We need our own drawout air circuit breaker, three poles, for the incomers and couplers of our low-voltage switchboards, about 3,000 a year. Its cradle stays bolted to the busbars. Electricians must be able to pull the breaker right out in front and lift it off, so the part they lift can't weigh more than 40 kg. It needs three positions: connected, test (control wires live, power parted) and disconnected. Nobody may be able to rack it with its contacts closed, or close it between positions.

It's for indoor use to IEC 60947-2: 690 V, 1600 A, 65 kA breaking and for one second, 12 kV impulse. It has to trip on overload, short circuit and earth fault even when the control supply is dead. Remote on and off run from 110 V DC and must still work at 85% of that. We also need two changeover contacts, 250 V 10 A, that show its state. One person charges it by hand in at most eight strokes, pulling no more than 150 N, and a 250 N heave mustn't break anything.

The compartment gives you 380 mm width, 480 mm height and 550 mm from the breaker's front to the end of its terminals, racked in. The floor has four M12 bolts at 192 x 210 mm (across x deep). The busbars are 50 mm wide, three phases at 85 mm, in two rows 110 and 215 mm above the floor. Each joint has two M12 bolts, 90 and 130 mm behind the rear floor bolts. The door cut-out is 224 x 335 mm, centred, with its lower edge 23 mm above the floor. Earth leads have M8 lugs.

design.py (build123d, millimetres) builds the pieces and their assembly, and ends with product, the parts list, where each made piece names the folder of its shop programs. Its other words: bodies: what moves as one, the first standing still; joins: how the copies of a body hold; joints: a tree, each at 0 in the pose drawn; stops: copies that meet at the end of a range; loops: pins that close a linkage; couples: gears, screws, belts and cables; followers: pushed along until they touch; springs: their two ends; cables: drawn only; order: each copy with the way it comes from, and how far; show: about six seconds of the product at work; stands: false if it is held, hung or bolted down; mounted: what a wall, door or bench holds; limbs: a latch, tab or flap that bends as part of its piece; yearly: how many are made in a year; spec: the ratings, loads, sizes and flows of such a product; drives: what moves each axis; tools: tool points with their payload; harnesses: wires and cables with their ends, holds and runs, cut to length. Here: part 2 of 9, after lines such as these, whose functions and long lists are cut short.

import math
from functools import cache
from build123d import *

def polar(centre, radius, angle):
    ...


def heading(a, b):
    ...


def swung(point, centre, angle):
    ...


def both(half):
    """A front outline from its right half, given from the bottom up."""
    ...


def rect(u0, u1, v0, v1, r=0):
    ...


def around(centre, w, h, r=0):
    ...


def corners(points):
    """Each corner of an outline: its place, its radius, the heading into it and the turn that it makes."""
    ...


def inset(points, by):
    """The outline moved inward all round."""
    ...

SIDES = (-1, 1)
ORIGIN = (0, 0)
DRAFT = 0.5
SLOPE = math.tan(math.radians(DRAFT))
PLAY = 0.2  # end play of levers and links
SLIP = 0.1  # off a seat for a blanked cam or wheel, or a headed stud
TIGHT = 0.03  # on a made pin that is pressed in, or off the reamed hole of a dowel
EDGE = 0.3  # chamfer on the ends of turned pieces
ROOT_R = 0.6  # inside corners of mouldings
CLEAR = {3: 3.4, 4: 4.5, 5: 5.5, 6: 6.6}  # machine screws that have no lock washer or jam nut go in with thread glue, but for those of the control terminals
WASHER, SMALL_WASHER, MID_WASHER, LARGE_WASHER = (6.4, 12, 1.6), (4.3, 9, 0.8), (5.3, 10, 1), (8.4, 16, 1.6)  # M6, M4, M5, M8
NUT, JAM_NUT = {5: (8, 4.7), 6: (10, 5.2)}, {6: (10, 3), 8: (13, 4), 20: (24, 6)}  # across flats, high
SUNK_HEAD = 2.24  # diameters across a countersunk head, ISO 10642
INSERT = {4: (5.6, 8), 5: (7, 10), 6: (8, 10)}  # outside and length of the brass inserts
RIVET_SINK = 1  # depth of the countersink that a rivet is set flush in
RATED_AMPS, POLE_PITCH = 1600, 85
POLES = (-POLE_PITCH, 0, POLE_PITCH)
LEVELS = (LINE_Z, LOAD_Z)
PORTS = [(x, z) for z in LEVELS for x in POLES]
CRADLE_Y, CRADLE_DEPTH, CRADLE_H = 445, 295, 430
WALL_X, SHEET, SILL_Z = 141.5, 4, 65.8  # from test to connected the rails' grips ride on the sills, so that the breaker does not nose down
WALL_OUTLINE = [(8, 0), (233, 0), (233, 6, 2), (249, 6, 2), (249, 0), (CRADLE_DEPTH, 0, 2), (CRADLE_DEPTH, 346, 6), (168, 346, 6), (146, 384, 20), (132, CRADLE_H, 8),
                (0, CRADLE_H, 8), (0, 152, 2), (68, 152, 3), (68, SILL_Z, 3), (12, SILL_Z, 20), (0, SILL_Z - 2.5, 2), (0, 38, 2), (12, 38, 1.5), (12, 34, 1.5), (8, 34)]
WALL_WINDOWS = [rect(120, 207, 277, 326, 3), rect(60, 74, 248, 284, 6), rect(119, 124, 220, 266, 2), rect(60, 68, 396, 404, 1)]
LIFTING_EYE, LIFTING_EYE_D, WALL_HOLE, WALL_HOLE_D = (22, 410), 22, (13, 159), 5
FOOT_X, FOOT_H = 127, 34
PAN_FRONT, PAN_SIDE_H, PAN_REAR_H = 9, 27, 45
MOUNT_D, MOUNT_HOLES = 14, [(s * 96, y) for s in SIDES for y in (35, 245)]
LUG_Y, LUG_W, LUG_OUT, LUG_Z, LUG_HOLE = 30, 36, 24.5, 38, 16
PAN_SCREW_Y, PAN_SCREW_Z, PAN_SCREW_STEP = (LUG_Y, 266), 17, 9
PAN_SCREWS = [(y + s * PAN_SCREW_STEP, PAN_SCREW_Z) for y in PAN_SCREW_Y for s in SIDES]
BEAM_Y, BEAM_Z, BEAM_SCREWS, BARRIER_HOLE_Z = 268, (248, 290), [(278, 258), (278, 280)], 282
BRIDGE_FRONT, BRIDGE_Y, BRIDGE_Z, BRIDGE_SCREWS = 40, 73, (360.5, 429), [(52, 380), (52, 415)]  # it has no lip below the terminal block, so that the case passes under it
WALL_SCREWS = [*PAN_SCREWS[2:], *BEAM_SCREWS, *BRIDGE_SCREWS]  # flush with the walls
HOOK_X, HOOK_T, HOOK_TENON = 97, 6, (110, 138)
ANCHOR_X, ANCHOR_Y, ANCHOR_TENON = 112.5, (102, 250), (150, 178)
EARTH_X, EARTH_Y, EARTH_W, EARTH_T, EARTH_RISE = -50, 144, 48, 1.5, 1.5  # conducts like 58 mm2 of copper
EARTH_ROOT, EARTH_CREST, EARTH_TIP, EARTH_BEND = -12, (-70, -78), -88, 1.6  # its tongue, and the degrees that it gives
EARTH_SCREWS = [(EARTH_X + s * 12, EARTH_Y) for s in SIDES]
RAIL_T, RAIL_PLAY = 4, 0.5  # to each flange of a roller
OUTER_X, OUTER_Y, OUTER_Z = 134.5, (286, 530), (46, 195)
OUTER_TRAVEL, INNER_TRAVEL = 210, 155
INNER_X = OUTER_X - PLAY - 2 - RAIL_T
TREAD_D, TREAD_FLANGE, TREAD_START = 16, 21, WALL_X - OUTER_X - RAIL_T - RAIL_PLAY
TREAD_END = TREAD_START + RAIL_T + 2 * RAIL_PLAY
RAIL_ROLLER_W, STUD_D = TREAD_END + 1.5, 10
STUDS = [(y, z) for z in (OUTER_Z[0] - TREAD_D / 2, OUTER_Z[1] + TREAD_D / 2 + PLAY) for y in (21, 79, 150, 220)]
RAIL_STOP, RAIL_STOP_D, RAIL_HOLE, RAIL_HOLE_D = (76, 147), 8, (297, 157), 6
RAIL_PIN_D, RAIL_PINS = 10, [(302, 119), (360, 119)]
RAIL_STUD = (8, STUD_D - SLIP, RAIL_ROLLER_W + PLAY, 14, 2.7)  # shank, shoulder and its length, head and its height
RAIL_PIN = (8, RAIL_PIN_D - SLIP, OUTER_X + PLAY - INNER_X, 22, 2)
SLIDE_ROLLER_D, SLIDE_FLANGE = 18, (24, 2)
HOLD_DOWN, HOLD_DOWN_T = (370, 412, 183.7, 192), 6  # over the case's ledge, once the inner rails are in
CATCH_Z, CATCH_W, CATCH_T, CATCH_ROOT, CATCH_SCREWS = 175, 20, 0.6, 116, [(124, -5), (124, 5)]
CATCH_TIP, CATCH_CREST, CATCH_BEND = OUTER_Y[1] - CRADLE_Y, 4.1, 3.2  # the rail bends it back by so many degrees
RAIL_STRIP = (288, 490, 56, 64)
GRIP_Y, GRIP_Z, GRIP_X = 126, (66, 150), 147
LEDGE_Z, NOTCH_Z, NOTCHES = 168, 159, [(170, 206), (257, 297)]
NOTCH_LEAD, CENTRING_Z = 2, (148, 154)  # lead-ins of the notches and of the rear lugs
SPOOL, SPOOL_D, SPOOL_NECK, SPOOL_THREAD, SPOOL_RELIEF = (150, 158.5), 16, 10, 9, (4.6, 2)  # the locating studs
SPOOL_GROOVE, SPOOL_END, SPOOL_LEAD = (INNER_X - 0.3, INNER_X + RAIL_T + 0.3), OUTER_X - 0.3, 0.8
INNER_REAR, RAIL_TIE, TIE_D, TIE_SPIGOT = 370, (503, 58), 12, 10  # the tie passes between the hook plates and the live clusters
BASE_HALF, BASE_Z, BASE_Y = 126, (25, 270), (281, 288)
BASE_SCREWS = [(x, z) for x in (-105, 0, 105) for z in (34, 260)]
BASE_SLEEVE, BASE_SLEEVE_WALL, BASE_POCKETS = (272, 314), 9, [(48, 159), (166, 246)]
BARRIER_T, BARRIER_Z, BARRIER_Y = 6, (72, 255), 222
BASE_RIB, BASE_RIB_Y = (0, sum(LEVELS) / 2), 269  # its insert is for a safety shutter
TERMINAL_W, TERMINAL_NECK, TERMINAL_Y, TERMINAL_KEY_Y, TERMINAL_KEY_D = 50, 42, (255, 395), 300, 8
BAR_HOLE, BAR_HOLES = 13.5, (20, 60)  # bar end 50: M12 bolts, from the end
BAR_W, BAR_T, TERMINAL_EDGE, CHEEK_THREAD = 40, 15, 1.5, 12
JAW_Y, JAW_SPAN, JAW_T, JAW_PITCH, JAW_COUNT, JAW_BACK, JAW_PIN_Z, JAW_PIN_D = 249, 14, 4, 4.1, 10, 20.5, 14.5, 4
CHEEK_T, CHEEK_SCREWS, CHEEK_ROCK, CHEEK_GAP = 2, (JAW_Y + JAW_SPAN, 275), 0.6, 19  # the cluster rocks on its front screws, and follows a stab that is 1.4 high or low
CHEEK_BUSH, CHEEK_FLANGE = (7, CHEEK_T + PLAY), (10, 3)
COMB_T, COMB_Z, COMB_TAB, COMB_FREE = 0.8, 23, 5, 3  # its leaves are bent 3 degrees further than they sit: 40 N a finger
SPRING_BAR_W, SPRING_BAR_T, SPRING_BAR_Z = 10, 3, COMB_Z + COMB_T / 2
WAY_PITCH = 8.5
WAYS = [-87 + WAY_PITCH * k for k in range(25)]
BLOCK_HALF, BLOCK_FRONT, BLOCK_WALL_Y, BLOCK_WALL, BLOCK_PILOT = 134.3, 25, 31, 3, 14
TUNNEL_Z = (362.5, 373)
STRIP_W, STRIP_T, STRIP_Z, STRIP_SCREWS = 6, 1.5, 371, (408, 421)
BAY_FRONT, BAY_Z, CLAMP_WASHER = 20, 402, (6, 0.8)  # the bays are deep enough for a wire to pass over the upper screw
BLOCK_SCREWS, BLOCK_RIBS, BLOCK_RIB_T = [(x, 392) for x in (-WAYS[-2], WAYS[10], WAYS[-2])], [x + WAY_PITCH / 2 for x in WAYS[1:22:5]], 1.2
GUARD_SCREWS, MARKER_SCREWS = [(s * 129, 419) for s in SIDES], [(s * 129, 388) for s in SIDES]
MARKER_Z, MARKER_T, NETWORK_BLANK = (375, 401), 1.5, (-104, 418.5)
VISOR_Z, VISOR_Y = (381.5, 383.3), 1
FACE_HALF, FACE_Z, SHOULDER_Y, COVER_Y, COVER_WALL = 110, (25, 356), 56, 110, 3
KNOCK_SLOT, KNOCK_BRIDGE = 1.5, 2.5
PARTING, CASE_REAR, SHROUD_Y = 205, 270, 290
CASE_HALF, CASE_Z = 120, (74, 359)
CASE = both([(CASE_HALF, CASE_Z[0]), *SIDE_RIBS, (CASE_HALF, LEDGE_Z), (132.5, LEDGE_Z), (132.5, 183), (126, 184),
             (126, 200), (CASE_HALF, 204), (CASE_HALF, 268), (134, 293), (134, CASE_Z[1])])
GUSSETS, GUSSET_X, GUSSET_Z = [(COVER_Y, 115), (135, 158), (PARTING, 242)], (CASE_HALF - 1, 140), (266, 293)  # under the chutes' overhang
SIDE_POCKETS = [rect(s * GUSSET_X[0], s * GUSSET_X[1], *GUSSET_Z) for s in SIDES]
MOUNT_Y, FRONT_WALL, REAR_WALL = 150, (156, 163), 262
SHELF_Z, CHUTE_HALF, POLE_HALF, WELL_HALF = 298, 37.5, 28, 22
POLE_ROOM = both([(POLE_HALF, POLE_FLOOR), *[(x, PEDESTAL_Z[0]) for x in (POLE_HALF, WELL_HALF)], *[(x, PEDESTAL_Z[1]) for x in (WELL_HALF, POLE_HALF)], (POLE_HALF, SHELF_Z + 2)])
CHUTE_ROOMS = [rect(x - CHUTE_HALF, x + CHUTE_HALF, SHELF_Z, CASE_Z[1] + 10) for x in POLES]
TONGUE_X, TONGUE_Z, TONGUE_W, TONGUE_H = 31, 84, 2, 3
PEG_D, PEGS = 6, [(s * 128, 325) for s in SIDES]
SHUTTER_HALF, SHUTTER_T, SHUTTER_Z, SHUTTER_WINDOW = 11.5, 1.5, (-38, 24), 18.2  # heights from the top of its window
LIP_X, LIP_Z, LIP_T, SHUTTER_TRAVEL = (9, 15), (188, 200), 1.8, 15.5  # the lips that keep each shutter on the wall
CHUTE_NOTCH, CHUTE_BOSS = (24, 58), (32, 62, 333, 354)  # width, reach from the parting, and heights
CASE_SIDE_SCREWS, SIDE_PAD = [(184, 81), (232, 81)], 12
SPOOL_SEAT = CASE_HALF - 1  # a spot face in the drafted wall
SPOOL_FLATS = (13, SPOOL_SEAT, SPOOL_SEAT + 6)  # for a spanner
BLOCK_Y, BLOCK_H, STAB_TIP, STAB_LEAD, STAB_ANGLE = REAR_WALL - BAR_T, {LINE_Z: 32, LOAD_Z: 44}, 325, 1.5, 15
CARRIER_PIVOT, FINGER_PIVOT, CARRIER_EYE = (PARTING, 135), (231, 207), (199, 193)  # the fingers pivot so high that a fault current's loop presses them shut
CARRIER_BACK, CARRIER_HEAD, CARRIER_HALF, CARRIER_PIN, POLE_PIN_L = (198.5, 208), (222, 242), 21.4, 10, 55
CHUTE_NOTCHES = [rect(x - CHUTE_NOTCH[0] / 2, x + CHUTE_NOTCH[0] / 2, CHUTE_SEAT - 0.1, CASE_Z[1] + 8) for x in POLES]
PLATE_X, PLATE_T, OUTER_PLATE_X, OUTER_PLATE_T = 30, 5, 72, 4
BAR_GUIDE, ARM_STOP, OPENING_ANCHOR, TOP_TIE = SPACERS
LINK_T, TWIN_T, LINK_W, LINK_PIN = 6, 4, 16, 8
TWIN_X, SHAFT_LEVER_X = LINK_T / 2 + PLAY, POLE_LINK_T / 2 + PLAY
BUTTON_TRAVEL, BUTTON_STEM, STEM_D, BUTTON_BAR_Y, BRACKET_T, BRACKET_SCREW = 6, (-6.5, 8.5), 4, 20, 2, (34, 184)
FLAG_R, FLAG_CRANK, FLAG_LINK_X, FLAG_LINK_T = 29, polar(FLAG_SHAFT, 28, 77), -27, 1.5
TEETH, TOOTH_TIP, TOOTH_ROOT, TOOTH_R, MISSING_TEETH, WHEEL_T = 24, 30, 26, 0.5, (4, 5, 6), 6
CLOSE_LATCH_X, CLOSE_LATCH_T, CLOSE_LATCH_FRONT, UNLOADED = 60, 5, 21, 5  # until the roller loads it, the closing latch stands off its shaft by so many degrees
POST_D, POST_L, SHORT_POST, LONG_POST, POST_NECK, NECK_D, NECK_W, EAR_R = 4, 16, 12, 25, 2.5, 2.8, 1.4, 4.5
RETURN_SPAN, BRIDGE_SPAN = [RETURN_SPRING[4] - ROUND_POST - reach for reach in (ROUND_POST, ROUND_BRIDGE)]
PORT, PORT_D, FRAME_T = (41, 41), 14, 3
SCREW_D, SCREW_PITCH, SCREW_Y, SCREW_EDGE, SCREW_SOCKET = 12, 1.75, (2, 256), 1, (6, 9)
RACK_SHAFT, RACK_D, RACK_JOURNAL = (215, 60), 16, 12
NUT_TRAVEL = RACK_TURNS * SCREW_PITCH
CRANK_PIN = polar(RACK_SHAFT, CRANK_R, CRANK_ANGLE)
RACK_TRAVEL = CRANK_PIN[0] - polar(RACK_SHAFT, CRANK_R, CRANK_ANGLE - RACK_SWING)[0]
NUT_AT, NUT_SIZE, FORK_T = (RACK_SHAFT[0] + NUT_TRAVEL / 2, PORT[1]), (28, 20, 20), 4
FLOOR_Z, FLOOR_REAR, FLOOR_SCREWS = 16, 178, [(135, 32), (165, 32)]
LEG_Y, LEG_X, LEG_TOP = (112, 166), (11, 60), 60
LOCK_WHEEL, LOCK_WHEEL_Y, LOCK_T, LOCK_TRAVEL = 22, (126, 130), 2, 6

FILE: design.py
LOCK_X, INTERLOCK_X = PORT[0] - LOCK_WHEEL / 2 - 0.3 - LOCK_T, PORT[0] + LOCK_WHEEL / 2 + 0.3
LOCK_Z, LOCK_TAB, LOCK_TAB_Y = (FLOOR_Z + 2 * FRAME_T + 0.1, 53), (21, 33, 49), -LOCK_TRAVEL - LOCK_T / 2  # pushed in, the tab still stands before its window
LOCK_POSTS = [(y, 38) for y in (LEG_Y[0] - LOCK_TRAVEL - POST_D / 2, LEG_Y[0] + BRIDGE_SPAN, 175.5)]  # for the index lever, the spring and the hooks
COLLAR = (SCREW_D, 22, 12, 4)  # bore, outside, width, cross pin
THRUST_Y, THRUST_T, BRACKET_TOP, NUT_REACH = LOCK_WHEEL_Y[1] + SLIP, 10, FLOOR_Z + 2 * FRAME_T, (NUT_SIZE[1] + COLLAR[2]) / 2
THRUST_LEFT, LOCK_SLOT, INTERLOCK_FOOT = 20, 3, 49
LOCK_STOP = (THRUST_Y + THRUST_T + POST_D / 2, 47)
LOCK_SLOTS = [(LOCK_X + LOCK_T / 2, BRACKET_TOP, LOCK_Z[1] + 0.5), (INTERLOCK_X + LOCK_T / 2, LEG_TOP, BAR_GUIDE[1] - INTERLOCK_FOOT - 1)]  # middle, mouth, floor
SCREW_PINS = (120.5, THRUST_Y + THRUST_T + PLAY + COLLAR[2] / 2, NUT_AT[0] - NUT_TRAVEL - NUT_REACH, NUT_AT[0] + NUT_REACH)
LOCK_WHEEL_START, LOCK_HUB_D, LOCK_CORNER_D, NUT_PIN_X = LEG_Y[0] + FRAME_T + 0.5, 20, 30, 7.5
INDEX_X, INDEX_PIVOT, INDEX_LIFT, INDEX_SPRING_Y = 6.5, (145, 34), 3, 173.5
INDEX_LUG_X = INDEX_X - WASHER[2] - PLAY / 2
POINTER_X, POINTER_PIVOT, POINTER_HUB, POINTER_SWING = 64, (146, PORT[1]), 14, 4
POINTER_SLOT_END = swung((NUT_AT[0] - NUT_TRAVEL, PORT[1]), POINTER_PIVOT, POINTER_SWING)
POINTER_LUG_X = POINTER_X + WHEEL_T + PLAY
BOND_PLATE, BOND_FLOOR, BOND_LUG, BOND_BARREL, BOND_T = (112, 100), (-100, 140), 26, 12, 1.6
LOCK_SPRING_X = LOCK_X + LOCK_T - POST_L + POST_NECK
HOLDING_X, HOLDING_T, HOLDING_R, HOLDING_GAP, HOLDING_Z = 111.6, 8, 43, 0.8, (41, 47)  # the barbs' faces lie at this radius about the racking shaft, and between these heights
HOOK_BAR, HOOK_BAR_D, HOOK_ARM_X, HOOK_SLOT_END = (177.5, 66), 8, 18, polar(LOCK_POSTS[2], 10.5, 74)
THRUST_LUG_X, THRUST_LUG_Z = (98, 110.5), 55

# ---------------------------------------------------------------- ways of the wiring
LEAD_D, LEAD_BEND = 4, 25  # a sensor's screened lead, and the radius that it is laid to
DUCT_W, DUCT_TOP = 12, 81.5
DUCT_Z = DUCT_TOP - LEAD_D / 2 - 0.6
DUCT_JAW_L, DUCT_LIP, DUCT_SLOT = 12, 2.8, 3.2  # the lead is pressed in past the lips of two jaws, which grip it and keep it off the racking shaft
DUCT_JAW = [(DUCT_SLOT / 2, CASE_Z[0]), (DUCT_W / 2, CASE_Z[0]), (DUCT_W / 2, DUCT_TOP), (LEAD_D / 2, DUCT_TOP), (LEAD_D / 2, CASE_Z[0] + DUCT_LIP + 1), (DUCT_SLOT / 2, CASE_Z[0] + DUCT_LIP)]
DUCT_FLARE = [(0, 0), (0, 24), (-4, 24), (-9, 4, 15), (-24, 0)]  # in plan, from the middle of the duct's mouth
CLIP_REACH, CLIP_T, CLIP_W = 8, 1.2, 10
SUPPLY_CLIP_D, WIRE_CLIP_D, BUNDLE_CLIP_D = 4.8, 6.4, 8
LEAD_CLIPS = [(x, 80) for x in (20, -66)]  # the clips' screws: on the case's front wall, for one lead and for two
SWITCH_CLIPS = [((131, 292), 0), ((119, 331), 35)]  # inside each mechanism plate, with the heading of the clip's legs
COIL_CLIPS = [(90, 304), (96, 274)]  # outside the right plate, for the shunt trip and the closing coil
RELAY_CLIP, SENSOR_CLIP = (-81, 300), (-95, 154)  # on the front bracket, in the relay and below it
SENSOR_TAB = (27, 147)  # width and lower edge of the front bracket's tab for that last clip
SENSOR_NOTCH_X, SENSOR_NOTCH = SENSOR_CLIP[0] + CLIP_REACH + BUNDLE_CLIP_D / 2, 11  # in the relay's floor
RELAY_LEADS, ACTUATOR_LEADS, SHUNT_LEADS = (-87, 326), (88, 324), (61, 325)  # the grommets in the front bracket, the left plate and the right plate
GROMMET, PLATE_GROMMET = (15, 20, 25, 25, BRACKET_T), (11, 16, 20, 17.6, PLATE_T)  # bore, hole, flange, far lip, groove
GROMMET_LIP = 2

# ---------------------------------------------------------------- clips along their shafts, and standard parts
LEVER_OUT = SHAFT_LEVER_X + TWIN_T + 0.1
PIN_HEAD, PIN_GROOVE = (11, 1.5), (6, 0.75)
BAR_CLIPS = (INTERLOCK_X - 1.3, INTERLOCK_X + LOCK_T + PLAY)
LATCH_CLIPS = (CLOSE_LATCH_X - 1.1, CLOSE_LATCH_X + CLOSE_LATCH_T + 0.1)
DRIVE_PIN_HEAD = FLAG_LINK_X - 0.1
DRIVE_PIN_CLIPS = (FLAG_LINK_X + FLAG_LINK_T + 0.1, -LEVER_OUT - 0.75, LEVER_OUT)
OPENING_PIN_CLIPS = (POLE_PITCH - LEVER_OUT, INTERLOCK_X + LOCK_T + 0.9, INTERLOCK_X - PLAY)
CLIPS = {6: (12, 0.7), 8: (16, 1), 9: (18.5, 1.1), 12: (23, 1.3)}  # groove: outside, thickness
HEADS = {"ISO4762": {3: (5.5, 3, 2.5), 5: (8.5, 5, 4), 6: (10, 6, 5)}, "ISO7380": {3: (5.7, 1.65, 2), 6: (10.5, 3.3, 4), 8: (14, 4.4, 5)}, "ISO4017": {4: (7, 2.8, 0), 5: (8, 3.5, 0), 8: (13, 5.3, 0)},
         "ISO7045": {3: (5.6, 2.4, 0), 4: (8, 3.1, 0), 5: (9.5, 3.7, 0)}, "TAPPING": {2.2: (4.2, 1.8, 0), 2.9: (5.5, 2.4, 0), 3.5: (6.6, 2.9, 0), 4.2: (8, 3.5, 0)}}  # across, high, key

# ---------------------------------------------------------------- features
CUT = Mode.SUBTRACT
PLANES = {"x": lambda at: Plane.YZ.offset(at), "y": lambda at: Plane.XZ.offset(-at), "z": lambda at: Plane.XY.offset(at)}
LEFT, RIGHT, FRONT, REAR, DOWN, UP = (-1, 0, 0), (1, 0, 0), (0, -1, 0), (0, 1, 0), (0, 0, -1), (0, 0, 1)
AXES = {"x": RIGHT, "y": REAR, "z": UP}


def outline(points):
    """A face through corners (u, v) or (u, v, radius)."""
    if sum(turn for *_, turn in corners(points)) < 0:
        points = points[::-1]
    runs = []
    for at, r, way, turn in corners(points):
        half = math.radians(abs(turn) / 2)
        crown = polar(at, r / math.cos(half) - r, way + turn / 2 + math.copysign(90, turn))
        runs.append([polar(at, -r * math.tan(half), way), crown, polar(at, r * math.tan(half), way + turn)] if r else [at])
    edges = []
    for run, following in zip(runs, [*runs[1:], runs[0]]):
        edges += [Edge.make_three_point_arc(*run)] if len(run) > 1 else []
        edges += [Edge.make_line(run[-1], following[0])] if math.dist(run[-1], following[0]) > 1e-6 else []
    return Face(Wire(edges))


def about(centre, height=0):
    """The sketch plane on which centre falls on the piece's origin."""
    return Plane(origin=(-centre[0], -centre[1], height), x_dir=RIGHT, z_dir=UP)


def shape(points, mode=Mode.ADD):
    add(outline(points), mode=mode)


def discs(d, *centres, mode=Mode.ADD):
    with Locations(*centres):
        Circle(d / 2, mode=mode)


def holes(d, *centres):
    discs(d, *centres, mode=CUT)


def limb(a, da, b, db=None, mode=Mode.ADD):
    """Two round ends and their common tangents: a lever's arm, or a slot."""
    db, way = db or da, heading(a, b)
    lean = math.degrees(math.acos((da - db) / 2 / math.dist(a, b)))
    a0, a1, b0, b1 = [polar(c, d / 2, way + s * lean) for c, d in ((a, da), (b, db)) for s in SIDES]
    add(Face(Wire([Edge.make_line(a0, b0), Edge.make_three_point_arc(b0, polar(b, db / 2, way), b1), Edge.make_line(b1, a1),
                   Edge.make_three_point_arc(a1, polar(a, -da / 2, way), a0)])), mode=mode)


def flatted(d, flats):
    """The section of a shaft with two flats."""
    with BuildSketch() as section:
        Circle(d / 2)
        Rectangle(d, flats, mode=Mode.INTERSECT)
    return section.sketch


def prism(axis, points, start, end, mode=Mode.ADD):
    extrude(PLANES[axis](start) * outline(points), amount=end - start, dir=AXES[axis], mode=mode)


def drafted(axis, outlines, start, end, mode=Mode.ADD, draft=DRAFT, end_r=0):
    """Moulded walls or pockets: each outline has its full size at start and narrows toward end, where its edges are rounded by end_r."""
    less, solids = abs(end - start) * math.tan(math.radians(draft)), []
    for points in outlines:
        solid = Solid.make_loft([(PLANES[axis](at) * outline(ring)).outer_wire() for at, ring in ((start, points), (end, inset(points, less)))], ruled=True)
        solids.append(solid.fillet(end_r, solid.edges().group_by(Axis(ORIGIN, AXES[axis]))[-(end > start)]) if end_r else solid)
    add(solids, mode=mode)


def blend(builder, axis, level):
    """Rounds the inside corners that the last feature left on the floor at that level."""
    fillet(builder.edges(Select.LAST).filter_by_position(Axis(ORIGIN, AXES[axis]), level - 0.01, level + 0.01), ROOT_R)


def rounds(axis, d, centres, start, end, mode=Mode.ADD, draft=0):
    """Bosses or holes along an axis, d across at start."""
    length, way = abs(end - start), Vector(AXES[axis]) * math.copysign(1, end - start)
    seats = [Plane(PLANES[axis](start).from_local_coords(c), z_dir=way) for c in centres]
    small = d / 2 - length * math.tan(math.radians(draft))
    add([Solid.make_cone(d / 2, small, length, seat) if draft else Solid.make_cylinder(d / 2, length, seat) for seat in seats], mode=mode)


def bores(axis, d, centres, start, end, draft=0):
    rounds(axis, d, centres, start, end, CUT, draft)


def insert_seats(axis, thread_d, centres, start, way):
    """Cored without draft, so that a knurled insert grips over its whole length."""
    outside, length = INSERT[thread_d]
    bores(axis, outside - TIGHT, centres, start, start + way * length)


def sunk_holes(d, mouth, centres, start, end):
    """Along x, countersunk at start."""
    bores("x", d, centres, start, end)
    bores("x", mouth, centres, start, start + math.copysign((mouth - d + SLIP) / 2, end - start), 45)


def rivet_holes(d, centres, start, end):
    sunk_holes(d + SLIP, d + 2 * RIVET_SINK, centres, start, end)


def folded(axis, path, start, end, t, r=None):
    """Sheet of thickness t bent along its middle line path, with the inside radius r (t if not given)."""
    r, ways = r or t, [heading(a, b) for a, b in zip(path, path[1:])]
    faces = {1: [], -1: []}
    for at, way, onward in zip(path, [ways[0], *ways], [*ways, ways[-1]]):
        turn = (onward - way + 180) % 360 - 180
        for hand, face in faces.items():
            face.append((*polar(at, hand * t / 2 / math.cos(math.radians(turn / 2)), way + turn / 2 + 90), 0 if abs(turn) < 1e-6 else r if hand * turn > 0 else r + t))
    prism(axis, faces[-1] + faces[1][::-1], start, end)


def turned(steps, start=0, bore=0, edge=EDGE):
    """A round piece along z from start: steps are (diameter, where it ends). Both ends are chamfered."""
    points = []
    for (d, end), begin in zip(steps, [start, *[end for _, end in steps]]):
        points += [(d / 2, begin), (d / 2, end)]
    (r0, z0), (r1, z1) = points[0], points[-1]
    if edge:
        points = [(r0 - edge, z0), (r0, z0 + edge), *points[1:-1], (r1, z1 - edge), (r1 - edge, z1)]
    revolve(Plane.XZ * outline([(bore / 2, z0), *points, (bore / 2, z1)]), Axis.Z)


def knock_out(w, h):
    """A slot all round but for four bridges."""
    r = w / 2 if w == h else 3
    with BuildSketch() as slot:
        shape(around(ORIGIN, w, h, r))
        shape(inset(around(ORIGIN, w, h, r), KNOCK_SLOT), CUT)
        Rectangle(w, KNOCK_BRIDGE, mode=CUT)
        Rectangle(KNOCK_BRIDGE, h, mode=CUT)
    return slot.sketch


def mirrored(piece):
    with BuildPart() as other:
        add(piece.mirror(Plane.YZ))
    return other.part


# ---------------------------------------------------------------- cradle


@cache
def make_right_wall():
    with BuildPart() as wall:
        with BuildSketch(Plane.YZ):
            shape(WALL_OUTLINE)
            for window in WALL_WINDOWS:
                shape(window, CUT)
            holes(LIFTING_EYE_D, LIFTING_EYE)
            holes(WALL_HOLE_D, WALL_HOLE)
            holes(CLEAR[6], *PAN_SCREWS[:2])
            holes(RAIL_STOP_D, RAIL_STOP)
            holes(3, *[(y, CATCH_Z + z) for y, z in CATCH_SCREWS])
        extrude(amount=SHEET)
        rivet_holes(RAIL_STUD[0], STUDS, SHEET, 0)
        sunk_holes(CLEAR[4], 4 * SUNK_HEAD, WALL_SCREWS, SHEET, 0)
        folded("z", [(SHEET / 2, 10), (SHEET / 2, SHEET / 2), (FOOT_X - WALL_X, SHEET / 2)], 0, FOOT_H, SHEET)
    return wall.part


def make_left_wall():
    return mirrored(make_right_wall())


def make_base_pan():
    edge, mid, rear = WALL_X - SHEET / 2, SHEET / 2, CRADLE_DEPTH - SHEET / 2
    with BuildPart() as pan:
        folded("y", [(-edge, PAN_SIDE_H), (-edge, mid), (edge, mid), (edge, PAN_SIDE_H)], PAN_FRONT, CRADLE_DEPTH - 9, SHEET)
        folded("x", [(CRADLE_DEPTH - 12, mid), (rear, mid), (rear, PAN_REAR_H)], -BASE_HALF, BASE_HALF, SHEET)
        with BuildSketch():
            discs(MOUNT_D, *MOUNT_HOLES)  # four M12 bolts into the switchboard
            discs(6, *EARTH_SCREWS)
            for s in SIDES:
                shape(inset(rect(s * HOOK_X, s * (HOOK_X + HOOK_T), *HOOK_TENON), -PLAY / 2))
                shape(inset(rect(s * ANCHOR_X, s * (ANCHOR_X + HOOK_T), *ANCHOR_TENON), -PLAY / 2))
        extrude(amount=SHEET, mode=CUT)
        bores("x", 6, PAN_SCREWS[:2], -WALL_X, WALL_X)
        bores("x", 4, PAN_SCREWS[2:], -WALL_X, WALL_X)
        bores("y", CLEAR[6], BASE_SCREWS[::2], CRADLE_DEPTH - SHEET, CRADLE_DEPTH)
    return pan.part


def channel(web_y, flange_y, z0, z1, screws):
    """A cross member between the walls, its ends folded forward and tapped M4."""
    edge, mid = WALL_X - SHEET / 2, web_y + SHEET / 2
    folded("z", [(-edge, flange_y), (-edge, mid), (edge, mid), (edge, flange_y)], z0, z1, SHEET, 0.8 * SHEET)
    bores("x", 4, screws, -WALL_X, WALL_X)


def make_rear_beam():
    web = CRADLE_DEPTH - SHEET
    with BuildPart() as beam:
        channel(web, BEAM_Y, *BEAM_Z, BEAM_SCREWS)
        bores("y", CLEAR[6], BASE_SCREWS[1::2], web, CRADLE_DEPTH)
        bores("y", 6, [(x, BARRIER_HOLE_Z) for x, _ in BASE_SCREWS[1::2]], web, CRADLE_DEPTH)  # for the switchboard's phase barriers
    return beam.part


def make_bridge():
    with BuildPart() as bridge:
        channel(BRIDGE_Y, BRIDGE_FRONT, *BRIDGE_Z, BRIDGE_SCREWS)
        bores("y", CLEAR[4], BLOCK_SCREWS, BRIDGE_Y, BRIDGE_Y + SHEET)
    return bridge.part


@cache
def make_side_lug():
    with BuildPart() as lug:
        folded("y", [(SHEET / 2, 7), (SHEET / 2, LUG_Z - SHEET / 2), (LUG_OUT, LUG_Z - SHEET / 2)], -LUG_W / 2, LUG_W / 2, SHEET)
        bores("x", CLEAR[6], [(s * PAN_SCREW_STEP, PAN_SCREW_Z) for s in SIDES], 0, SHEET)
        bores("z", 8, [(LUG_HOLE, 0)], LUG_Z - SHEET, LUG_Z)
    return lug.part


@cache
def make_hook_plate():
    """The crank pin passes over the low jaw, stops at the high one and then draws the breaker in."""
    mid = CRANK_PIN[0] + OUTER_TRAVEL + INNER_TRAVEL - RACK_TRAVEL - CRADLE_Y
    near, far = mid - 6 - PLAY, mid + 6 + PLAY
    with BuildPart() as hook:
        with BuildSketch():
            shape([(102, SHEET), (HOOK_TENON[0], SHEET), (HOOK_TENON[0], 0.5), (HOOK_TENON[1], 0.5), (HOOK_TENON[1], SHEET), (152, SHEET), (142, 50.5, 3), (far, 50.5, 1),
                   (far, 12, 5), (near, 12, 5), (near, 39.5, 2), (105, 39.5, 3)])
        extrude(amount=HOOK_T)
    return hook.part


def holding_face(radius, z):
    """The place at that height and radius behind the racking shaft."""
    return polar(RACK_SHAFT, radius, math.degrees(math.asin((z - RACK_SHAFT[1]) / radius)))


@cache
def make_anchor_plate():
    """At connected a holding hook drops behind its tooth; its long foot spreads the 5 kN of a fault over the pan."""
    shift, (start, end), (low, high) = OUTER_TRAVEL + INNER_TRAVEL - CRADLE_Y, ANCHOR_Y, HOLDING_Z
    root, tip = [holding_face(HOLDING_R - HOLDING_GAP, z)[0] + shift for z in (low - 3, high)]
    with BuildPart() as anchor:
        with BuildSketch():
            shape([(start, SHEET), (ANCHOR_TENON[0], SHEET), (ANCHOR_TENON[0], 0.5), (ANCHOR_TENON[1], 0.5), (ANCHOR_TENON[1], SHEET), (end, SHEET), (end, 12, 3), (root, low - 3, 1.5),
                   (tip, high, 0.5), (tip - 10, high, 4), (tip - 24, low - 8, 10), (start, 12, 3)])
        extrude(amount=HOOK_T)
    return anchor.part


def make_earth_spring():
    """The breaker's floor presses its crest down, from disconnected to connected."""
    low, high = SHEET + EARTH_T / 2, FLOOR_Z + EARTH_RISE - EARTH_T / 2
    with BuildPart() as spring:
        folded("x", [(10, low), (EARTH_ROOT, low), *[(y, high) for y in EARTH_CREST], (EARTH_TIP, high - 6)], -EARTH_W / 2, EARTH_W / 2, EARTH_T, 3)
        bores("z", CLEAR[6], [(x - EARTH_X, 0) for x, _ in EARTH_SCREWS], 0, 6)
    return spring.part


@cache
def make_rail_roller():
    with BuildPart() as roller:
        turned([(TREAD_FLANGE, TREAD_START), (TREAD_D, TREAD_END), (TREAD_FLANGE, RAIL_ROLLER_W)], bore=STUD_D)
    return roller.part


def shoulder_rivet(shank, shoulder, length, head, head_h):
    """From its shoulder; the shank is set flush in the plate."""
    with BuildPart() as rivet:
        turned([(shank, 0), (shoulder, length), (head, length + head_h)], -SHEET, edge=0)
        chamfer(rivet.edges().sort_by(Axis.Z)[-1], EDGE)
        rounds("z", shank + 2 * RIVET_SINK, [ORIGIN], -SHEET, RIVET_SINK - SHEET, draft=45)
    return rivet.part


@cache
def make_rail_stud():
    return shoulder_rivet(*RAIL_STUD)


@cache
def make_rail_pin():
    return shoulder_rivet(*RAIL_PIN)


@cache
def make_rail_catch():
    """Springs in behind the outer rail and keeps it out while the breaker is lowered onto the rails."""
    mid = CATCH_T / 2
    with BuildPart() as catch:
        folded("z", [(mid, CATCH_ROOT + 14), (mid, CATCH_ROOT), (CATCH_CREST, CATCH_TIP + 3.5), (CATCH_CREST - 1.5, CATCH_TIP)], -CATCH_W / 2, CATCH_W / 2, CATCH_T, 3)
        bores("x", CLEAR[3], CATCH_SCREWS, 0, CATCH_T)
    return catch.part


@cache
def make_outer_rail():
    (y0, y1), (z0, z1), stop = OUTER_Y, OUTER_Z, (CRADLE_Y + RAIL_STOP[0], RAIL_STOP[1])
    with BuildPart() as rail:
        with BuildSketch(about((y0, z0))):
            shape([(y0, z0, 4), (y1, z0, 4), (y1, z1, 1.5), (y0, z1, 4)])
            limb(polar(RAIL_PINS[0], PLAY / 2, 0), SLIDE_ROLLER_D + PLAY, polar(RAIL_PINS[1], INNER_TRAVEL - PLAY / 2, 0), mode=CUT)
            limb(polar(stop, PLAY - OUTER_TRAVEL, 0), RAIL_STOP_D + 2 * PLAY, polar(stop, -PLAY, 0), mode=CUT)
            holes(TIE_SPIGOT + PLAY, RAIL_TIE)
            holes(RAIL_HOLE_D, RAIL_HOLE)
        extrude(amount=RAIL_T)
    return rail.part

@cache
def make_slide_roller():
    """Runs in the outer rail's slot; its flange keeps the two rails apart."""
    with BuildPart() as roller:
        turned([SLIDE_FLANGE, (SLIDE_ROLLER_D, RAIL_PIN[2] - PLAY)], bore=RAIL_PIN_D)
    return roller.part


@cache
def make_hold_down():
    """Keeps the breaker's rear from rising while the cranks draw the stabs into their clusters."""
    y0, y1, z0, z1 = HOLD_DOWN
    with BuildPart() as block:
        with BuildSketch(about((y0, z0))):
            shape([(y0, z0 + 2.5, 1), (y0 + 10, z0), (y1, z0, 1), (y1, z1, 1), (y0, z1, 1)])
        extrude(amount=HOLD_DOWN_T)
    return block.part


@cache
def make_locating_stud():
    """Its neck drops into the inner rail's slot: that centres the breaker, and ties the rail under its ledge."""
    (near, far), r = SPOOL_GROOVE, SPOOL_D / 2
    with BuildPart() as stud:
        turned([(6, SPOOL_SEAT - SPOOL_RELIEF[1]), (SPOOL_RELIEF[0], SPOOL_SEAT), (SPOOL_D, near), (SPOOL_NECK, far), (SPOOL_D, SPOOL_END)], SPOOL_SEAT - SPOOL_THREAD)
        chamfer([edge for edge in stud.edges().filter_by(GeomType.CIRCLE).filter_by_position(Axis.Z, near - SLIP, far + SLIP) if math.isclose(edge.radius, r)], SPOOL_LEAD)
        for s in SIDES:
            prism("z", rect(-r, r, s * SPOOL_FLATS[0] / 2, s * SPOOL_D), *SPOOL_FLATS[1:], CUT)
    return stud.part


def make_rail_tie():
    """Keeps the two outer rails in step, so that the breaker does not crab."""
    with BuildPart() as tie:
        turned([(TIE_SPIGOT, -OUTER_X), (TIE_D, OUTER_X), (TIE_SPIGOT, OUTER_X + RAIL_T)], -OUTER_X - RAIL_T)
    return tie.part


@cache
def make_rail_strip():
    with BuildPart() as strip:
        with BuildSketch():
            shape(rect(0, RAIL_STRIP[1] - RAIL_STRIP[0], 0, RAIL_STRIP[3] - RAIL_STRIP[2], 2))
        extrude(amount=2)
    return strip.part


@cache
def make_right_rail():
    def top(y):
        return (y, LEDGE_Z + abs(y - PARTING) * SLOPE)  # follows the draft of the ledge that it carries

    def notch(y0, y1, floor, r):
        return [top(y1 + NOTCH_LEAD), (y1, LEDGE_Z - NOTCH_LEAD), (y1, floor, r), (y0, floor, r), (y0, LEDGE_Z - NOTCH_LEAD), top(y0 - NOTCH_LEAD)]

    half = SPOOL_NECK / 2 + RAIL_PLAY
    notches = [*[p for ends in NOTCHES[::-1] for p in notch(*ends, NOTCH_Z - 0.5, 0)], *notch(SPOOL[0] - half, SPOOL[0] + half, SPOOL[1] - half, half)]
    root = GRIP_Y + 2 * RAIL_T
    with BuildPart() as rail:
        with BuildSketch(Plane.YZ):
            shape([(root, GRIP_Z[0]), (239, GRIP_Z[0], 2), (239, 51, 3), (312, 51, 4), (312, 83, 4), (INNER_REAR, 83, 4), (INNER_REAR, LEDGE_Z, 4), *notches, (*top(GRIP_Y), 3),
                   (GRIP_Y, GRIP_Z[1] + 5, 2), (root + 4, GRIP_Z[1] + 5, 2), (root + 4, GRIP_Z[1], 2), (root, GRIP_Z[1])])
            shape(rect(158, 258, 80, 89, 2), CUT)
        extrude(amount=RAIL_T)
        rivet_holes(RAIL_PIN[0], RAIL_PINS, 0, RAIL_T)
        folded("z", [(RAIL_T / 2, root + 1), (RAIL_T / 2, GRIP_Y + RAIL_T / 2), (GRIP_X - INNER_X, GRIP_Y + RAIL_T / 2)], *GRIP_Z, RAIL_T)
    return rail.part


def make_left_rail():
    return mirrored(make_right_rail())


def make_rear_base():
    """Each terminal is moulded into a sleeve, webbed to its neighbours, that takes the forces of a short circuit; barriers part the clusters."""
    (front, back), wall = BASE_Y, 2 * BASE_SLEEVE_WALL
    rim = CRADLE_DEPTH - SHEET
    with BuildPart() as base:
        drafted("y", [rect(-BASE_HALF, BASE_HALF, *BASE_Z, 4)], rim, front, draft=1)
        drafted("y", [rect(x - 36, x + 36, z0, z1, 4) for x in POLES for z0, z1 in BASE_POCKETS], rim, back, CUT, 1)
        drafted("y", [around(port, TERMINAL_W + wall, BAR_T + wall, 4) for port in PORTS], back, BASE_SLEEVE[1], draft=1)
        drafted("y", [around((0, z), 2 * BASE_HALF - 4, BASE_SLEEVE_WALL) for z in LEVELS], back, BASE_SLEEVE[1] - BASE_SLEEVE_WALL, draft=1)
        drafted("y", [around((x, z + s * (BAR_T + BASE_SLEEVE_WALL) / 2), TERMINAL_NECK - 2, BASE_SLEEVE_WALL) for x, z in PORTS for s in SIDES], front, BASE_SLEEVE[0], draft=1)
        drafted("y", [rect(x - BARRIER_T / 2, x + BARRIER_T / 2, *BARRIER_Z) for x in (-POLE_PITCH / 2, POLE_PITCH / 2)], front, BARRIER_Y, draft=1)
        drafted("y", [around(BASE_RIB, 240, BARRIER_T)], front, BASE_RIB_Y, draft=1)
        rounds("y", 14, [BASE_RIB], front, BASE_RIB_Y, draft=1)
        insert_seats("y", 6, [BASE_RIB], BASE_RIB_Y, 1)
        rounds("y", 16, BASE_SCREWS, front, front - 3, draft=1)
        with Locations(*[(x, TERMINAL_Y[0], z) for x, z in PORTS]):
            add(make_terminal(), mode=CUT)
        insert_seats("y", 6, BASE_SCREWS, rim, -1)
    return base.part


@cache
def make_terminal():
    length, neck = TERMINAL_Y[1] - TERMINAL_Y[0], BASE_Y[1] - TERMINAL_Y[0]
    with BuildPart() as terminal:
        with BuildSketch():
            shape(both([(TERMINAL_NECK / 2, 0), (TERMINAL_NECK / 2, neck), (TERMINAL_W / 2, neck), (TERMINAL_W / 2, length)]))
            holes(BAR_HOLE, *[(0, length - y) for y in BAR_HOLES])
            holes(TERMINAL_KEY_D, (0, TERMINAL_KEY_Y - TERMINAL_Y[0]))  # keys it in the moulding
        extrude(amount=BAR_T / 2, both=True)
        chamfer(terminal.edges().filter_by(Axis.X).group_by(Axis.Y)[0], TERMINAL_EDGE)
        for s in SIDES:
            bores("x", 5, [(y - TERMINAL_Y[0], 0) for y in CHEEK_SCREWS], s * TERMINAL_NECK / 2, s * (TERMINAL_NECK / 2 - CHEEK_THREAD))
    return terminal.part


@cache
def make_cluster_finger():
    """Bridges stab and terminal on two rounded noses."""
    nose = 6
    with BuildPart() as finger:
        with BuildSketch(about((0, JAW_PIN_Z))):
            shape(rect(-JAW_SPAN - 7, JAW_SPAN + 7, BAR_T / 2 + 1.5, JAW_BACK, 3))
            discs(2 * nose, *[(s * JAW_SPAN, BAR_T / 2 + nose) for s in SIDES])
            limb((0, JAW_PIN_Z - 0.1), JAW_PIN_D + PLAY, (0, JAW_PIN_Z + 0.3), mode=CUT)
        extrude(amount=JAW_T)
    return finger.part


@cache
def make_cluster_cheek():
    """Its crowned back bears on the rear base; its front is open beside the stab."""
    rear_y = BASE_Y[0]
    half = [(JAW_Y - 2, CHEEK_GAP / 2, 3), (JAW_Y - 12, CHEEK_GAP / 2, 2), (JAW_Y - 12, 30, 3), (rear_y - 2, 30, 3), (rear_y, 3, 0)]
    with BuildPart() as cheek:
        with BuildSketch(about((JAW_Y, 0))):
            shape([*half, *[(y, -z, r) for y, z, r in half[::-1]]])
            holes(CHEEK_BUSH[0] + SLIP, (CHEEK_SCREWS[0], 0))
            limb((CHEEK_SCREWS[1], -CHEEK_ROCK), CHEEK_BUSH[0] + PLAY, (CHEEK_SCREWS[1], CHEEK_ROCK), mode=CUT)
            for s in SIDES:
                holes(JAW_PIN_D, (JAW_Y, s * JAW_PIN_Z))
                shape(rect(JAW_Y - (COMB_TAB + PLAY) / 2, JAW_Y + (COMB_TAB + PLAY) / 2, s * (COMB_Z - COMB_T), s * (SPRING_BAR_Z + SPRING_BAR_T)), CUT)
        extrude(amount=CHEEK_T)
    return cheek.part


@cache
def make_cheek_bush():
    """Its screw clamps it to the terminal, and leaves the cheek free."""
    with BuildPart() as bush:
        turned([CHEEK_BUSH, CHEEK_FLANGE], bore=5 + SLIP)
    return bush.part


@cache
def make_cluster_spring():
    """A comb with a leaf on each end of each finger; its back lies on the spring bar."""
    drop, half = JAW_BACK + COMB_T / 2 - COMB_Z, JAW_COUNT * JAW_PITCH / 2 - 0.6
    with BuildPart() as comb:
        folded("x", [(-17, drop), (-4, 0), (4, 0), (17, drop)], -half, half, COMB_T, 4)
        Box(TERMINAL_NECK - PLAY, COMB_TAB + 2, COMB_T)
        Box(TERMINAL_NECK + 2 * CHEEK_T, COMB_TAB, COMB_T)
        with GridLocations(JAW_PITCH, 24, JAW_COUNT - 1, 2):
            Box(1.2, 13, 8, mode=CUT)
    return comb.part


@cache
def make_spring_bar():
    """Carries the comb's 400 N into the cheeks."""
    with BuildPart() as bar:
        with BuildSketch():
            RectangleRounded(TERMINAL_NECK - PLAY, SPRING_BAR_W, 1)
            Rectangle(TERMINAL_NECK + 2 * CHEEK_T, COMB_TAB)
        extrude(amount=SPRING_BAR_T)
    return bar.part


def terminal_way():
    """A screw bay between barriers, and a tunnel for the breaker's sliding contact."""
    half = (WAY_PITCH - 1.5) / 2
    with BuildPart() as way:
        drafted("y", [rect(-half, half, *TUNNEL_Z, 0.7)], BLOCK_FRONT, BRIDGE_Y - 1.5)
        drafted("y", [rect(-half, half, TUNNEL_Z[1] - 2, CRADLE_H + 1)], BAY_FRONT, BLOCK_WALL_Y, end_r=0.4)
        drafted("y", [around((0, TUNNEL_Z[1]), 2 * half, 3)], BLOCK_FRONT, BLOCK_WALL_Y + STRIP_T)  # room for the strip's bend
        rounds("y", CLEAR[3], [(0, z) for z in STRIP_SCREWS], BLOCK_WALL_Y, BLOCK_WALL_Y + BLOCK_WALL)
    return way.part


def make_terminal_block():
    (z0, z1), (left, right), back = (BRIDGE_Z[0], CRADLE_H), (WAYS[0] - 6, WAYS[-1] + 6), BLOCK_WALL_Y + BLOCK_WALL
    (low, sill, top), flanks = (z0 + 3, 375.5, z1 - 3), [x + s * BLOCK_RIB_T / 2 for x in BLOCK_RIBS for s in SIDES]
    bays = [rect(a, b, sill, top, 1.5) for a, b in zip(flanks[1::2], flanks[2::2])]
    for end, step, rib in ((-131.5, left, flanks[0]), (131.5, right, flanks[-1])):
        bays.append([(x, z, 1.5) for x, z in ((end, low), (step, low), (step, sill), (rib, sill), (rib, top), (end, top))])
    with BuildPart() as block:
        drafted("y", [rect(-BLOCK_HALF, BLOCK_HALF, z0, z1, 2)], BRIDGE_Y, BLOCK_FRONT)
        drafted("y", [rect(left, right, BAY_Z, z1 - 1, 1)], BLOCK_FRONT, BAY_FRONT)
        rounds("y", 6.5, GUARD_SCREWS, BLOCK_FRONT, BAY_FRONT, draft=1)
        drafted("y", bays, BRIDGE_Y, back, CUT, end_r=ROOT_R)
        drafted("y", [rect(-131, left - 1, z0 + 4, z1 - 4, 1), rect(right + 1, 131, z0 + 4, z1 - 4, 1)], back + 1, BLOCK_FRONT + BLOCK_WALL, CUT, end_r=ROOT_R)
        with Locations(*[(x, 0) for x in WAYS]):
            add(terminal_way(), mode=CUT)
        rounds("y", 9.5, BLOCK_SCREWS[:1], BLOCK_FRONT + BLOCK_WALL, BRIDGE_Y, draft=DRAFT)
        rounds("y", 9.5, BLOCK_SCREWS[1:], back, BRIDGE_Y, draft=DRAFT)
        bores("y", 5.5, BLOCK_SCREWS, BLOCK_FRONT, BRIDGE_Y - BLOCK_PILOT, DRAFT)
        bores("y", 3.5, BLOCK_SCREWS, BRIDGE_Y, BRIDGE_Y - BLOCK_PILOT, DRAFT)
        drafted("y", [around(at, 7.4, 6, 1) for at in GUARD_SCREWS + MARKER_SCREWS], BLOCK_FRONT + BLOCK_WALL, BLOCK_FRONT + 12)
        bores("y", 2.3, GUARD_SCREWS + MARKER_SCREWS, BAY_FRONT, BLOCK_FRONT + 12)
        extrude(PLANES["y"](BLOCK_FRONT) * Pos(*NETWORK_BLANK) * knock_out(13, 13), amount=BLOCK_WALL + 1, dir=REAR, mode=CUT)
    return block.part


@cache
def make_terminal_strip():
    y, z, screws = BLOCK_WALL_Y - STRIP_T / 2, STRIP_Z + STRIP_T / 2, [(0, z) for z in STRIP_SCREWS]
    with BuildPart() as strip:
        folded("x", [(y, STRIP_SCREWS[1] + 5), (y, z), (BRIDGE_Y - 3, z)], -STRIP_W / 2, STRIP_W / 2, STRIP_T)
        bores("y", 3, screws, BLOCK_FRONT, BLOCK_WALL_Y)
    return strip.part


def make_marker_plate():
    """Carries the terminal numbers; its ribs hold the strips in their bays, and its visor covers the plug's live leaves in the test position."""
    with BuildPart() as rib:
        prism("y", rect(-2, 2, *MARKER_Z), -MARKER_T, 0)
        drafted("y", [around((0, sum(MARKER_Z) / 2), 1.2, 20)], 0, BLOCK_WALL_Y - STRIP_T - BLOCK_FRONT, draft=1)
        blend(rib, "y", 0)
    with BuildPart() as plate:
        prism("y", rect(-134, 134, *MARKER_Z, 1), -MARKER_T, 0)
        with Locations(*[(x, 0) for x in WAYS]):
            add(rib.part)
        drafted("y", [rect(WAYS[0] - 12, WAYS[-1] + 6, *VISOR_Z)], -MARKER_T, VISOR_Y - BLOCK_FRONT)
        bores("y", CLEAR[3], MARKER_SCREWS, -MARKER_T, 0)
    return plate.part


def make_terminal_guard():
    with BuildPart() as guard:
        with BuildSketch(about((0, MARKER_Z[1]))):
            shape(rect(-134, 134, MARKER_Z[1] + 1.5, CRADLE_H - 1, 2))
            holes(CLEAR[3], *GUARD_SCREWS)
        extrude(amount=MARKER_T)
    return guard.part


# ---------------------------------------------------------------- poles


def front_openings():
    """The chutes' rooms, the notches for their lugs and the pockets in the sides."""
    with BuildPart() as openings:
        drafted("y", CHUTE_ROOMS, PARTING, FRONT_WALL[1])
        drafted("y", CHUTE_NOTCHES, FRONT_WALL[1], PARTING - CHUTE_NOTCH[1])
        drafted("y", SIDE_POCKETS, PARTING, GUSSETS[1][1])
    return openings.part


def rear_openings():
    with BuildPart() as openings:
        drafted("y", CHUTE_ROOMS, PARTING, BLOCK_Y)
        drafted("y", CHUTE_NOTCHES, BLOCK_Y, PARTING + CHUTE_NOTCH[1])
    return openings.part


def gusset_pocket(hand):
    """Between the first two gussets of that side."""
    with BuildPart() as pocket:
        drafted("x", [rect(GUSSETS[0][1], GUSSETS[1][0], *GUSSET_Z, 1.5)], hand * GUSSET_X[1], hand * GUSSET_X[0], draft=1)
    return pocket.part


def case_half(end, floor):
    """What both halves have, from the parting outward: skin, three pole rooms, pivot seats, lead ducts and the pads for the racking frame."""
    way = math.copysign(1, end - PARTING)
    screws = [CASE_SIDE_SCREWS[way > 0]]
    drafted("y", [CASE], PARTING, end)
    drafted("y", [[(x + u, v) for u, v in POLE_ROOM] for x in POLES], PARTING, floor, CUT)
    drafted("y", [rect(x - DUCT_W / 2, x + DUCT_W / 2, CASE_Z[0] - 2, DUCT_TOP, 2) for x in POLES], end, PARTING, CUT)
    drafted("y", [[(x + s * u, z) for u, z in DUCT_JAW[::s]] for x in POLES for s in SIDES], PARTING, PARTING + way * DUCT_JAW_L)
    for x in POLES:
        bores("x", CARRIER_PIN + 0.2, [CARRIER_PIVOT], x - POLE_HALF, x + POLE_HALF)
    for s in SIDES:
        rounds("x", SIDE_PAD, screws, s * (CASE_HALF - 2), s * CASE_HALF)
        insert_seats("x", 6, screws, s * CASE_HALF, -s)


def seam(width):
    """Tongue or groove round each pole room and between the chutes: it keeps the arc's gas in and lengthens the creepage."""
    (x0, x1), (z0, z1), (_, top) = [[mid + s * width / 2 for s in SIDES] for mid in (TONGUE_X, TONGUE_Z, SHELF_Z - 3)]
    trough = both([(x1, z0), (x1, top), (x0, top), (x0, z1)])
    return [*[[(x + u, v) for u, v in trough] for x in POLES], *[around((s * POLE_PITCH / 2, PEGS[0][1]), width, 60 + width) for s in SIDES]]


def nut_pockets(d, centres, start, floor):
    """Each keeps a nut from turning."""
    across = NUT[d][0] + PLAY + 2 * SLOPE * (floor - start)
    drafted("y", [[polar(at, across / math.sqrt(3), 30 + 60 * k) for k in range(6)] for at in centres], start, floor, CUT)


def lip_windows():
    """The steel that forms the undersides of the shutters' lips comes through the wall here; the shutters cover these windows."""
    with BuildPart() as windows:
        drafted("y", [rect(x + s * (LIP_X[0] - 0.4), x + s * (SHUTTER_HALF + 0.4), LIP_Z[0] - 0.4, LIP_Z[1] + 0.4) for x in POLES for s in SIDES],
                FRONT_WALL[0], FRONT_WALL[1] + SHUTTER_T + 2 * PLAY, draft=1)
    return windows.part


def duct_flares():
    """The mouths of the middle and right ducts open to the left, so that the leads turn along the wall behind the mechanism."""
    with BuildPart() as flares:
        for x in POLES[1:]:
            prism("z", [(x + u, FRONT_WALL[0] + v, *r) for u, v, *r in DUCT_FLARE], CASE_Z[0], DUCT_TOP)
        drafted("y", [rect(-CASE_HALF, CASE_HALF, CASE_Z[0] - 2, DUCT_TOP)], COVER_Y, PARTING, Mode.INTERSECT)
    return flares.part
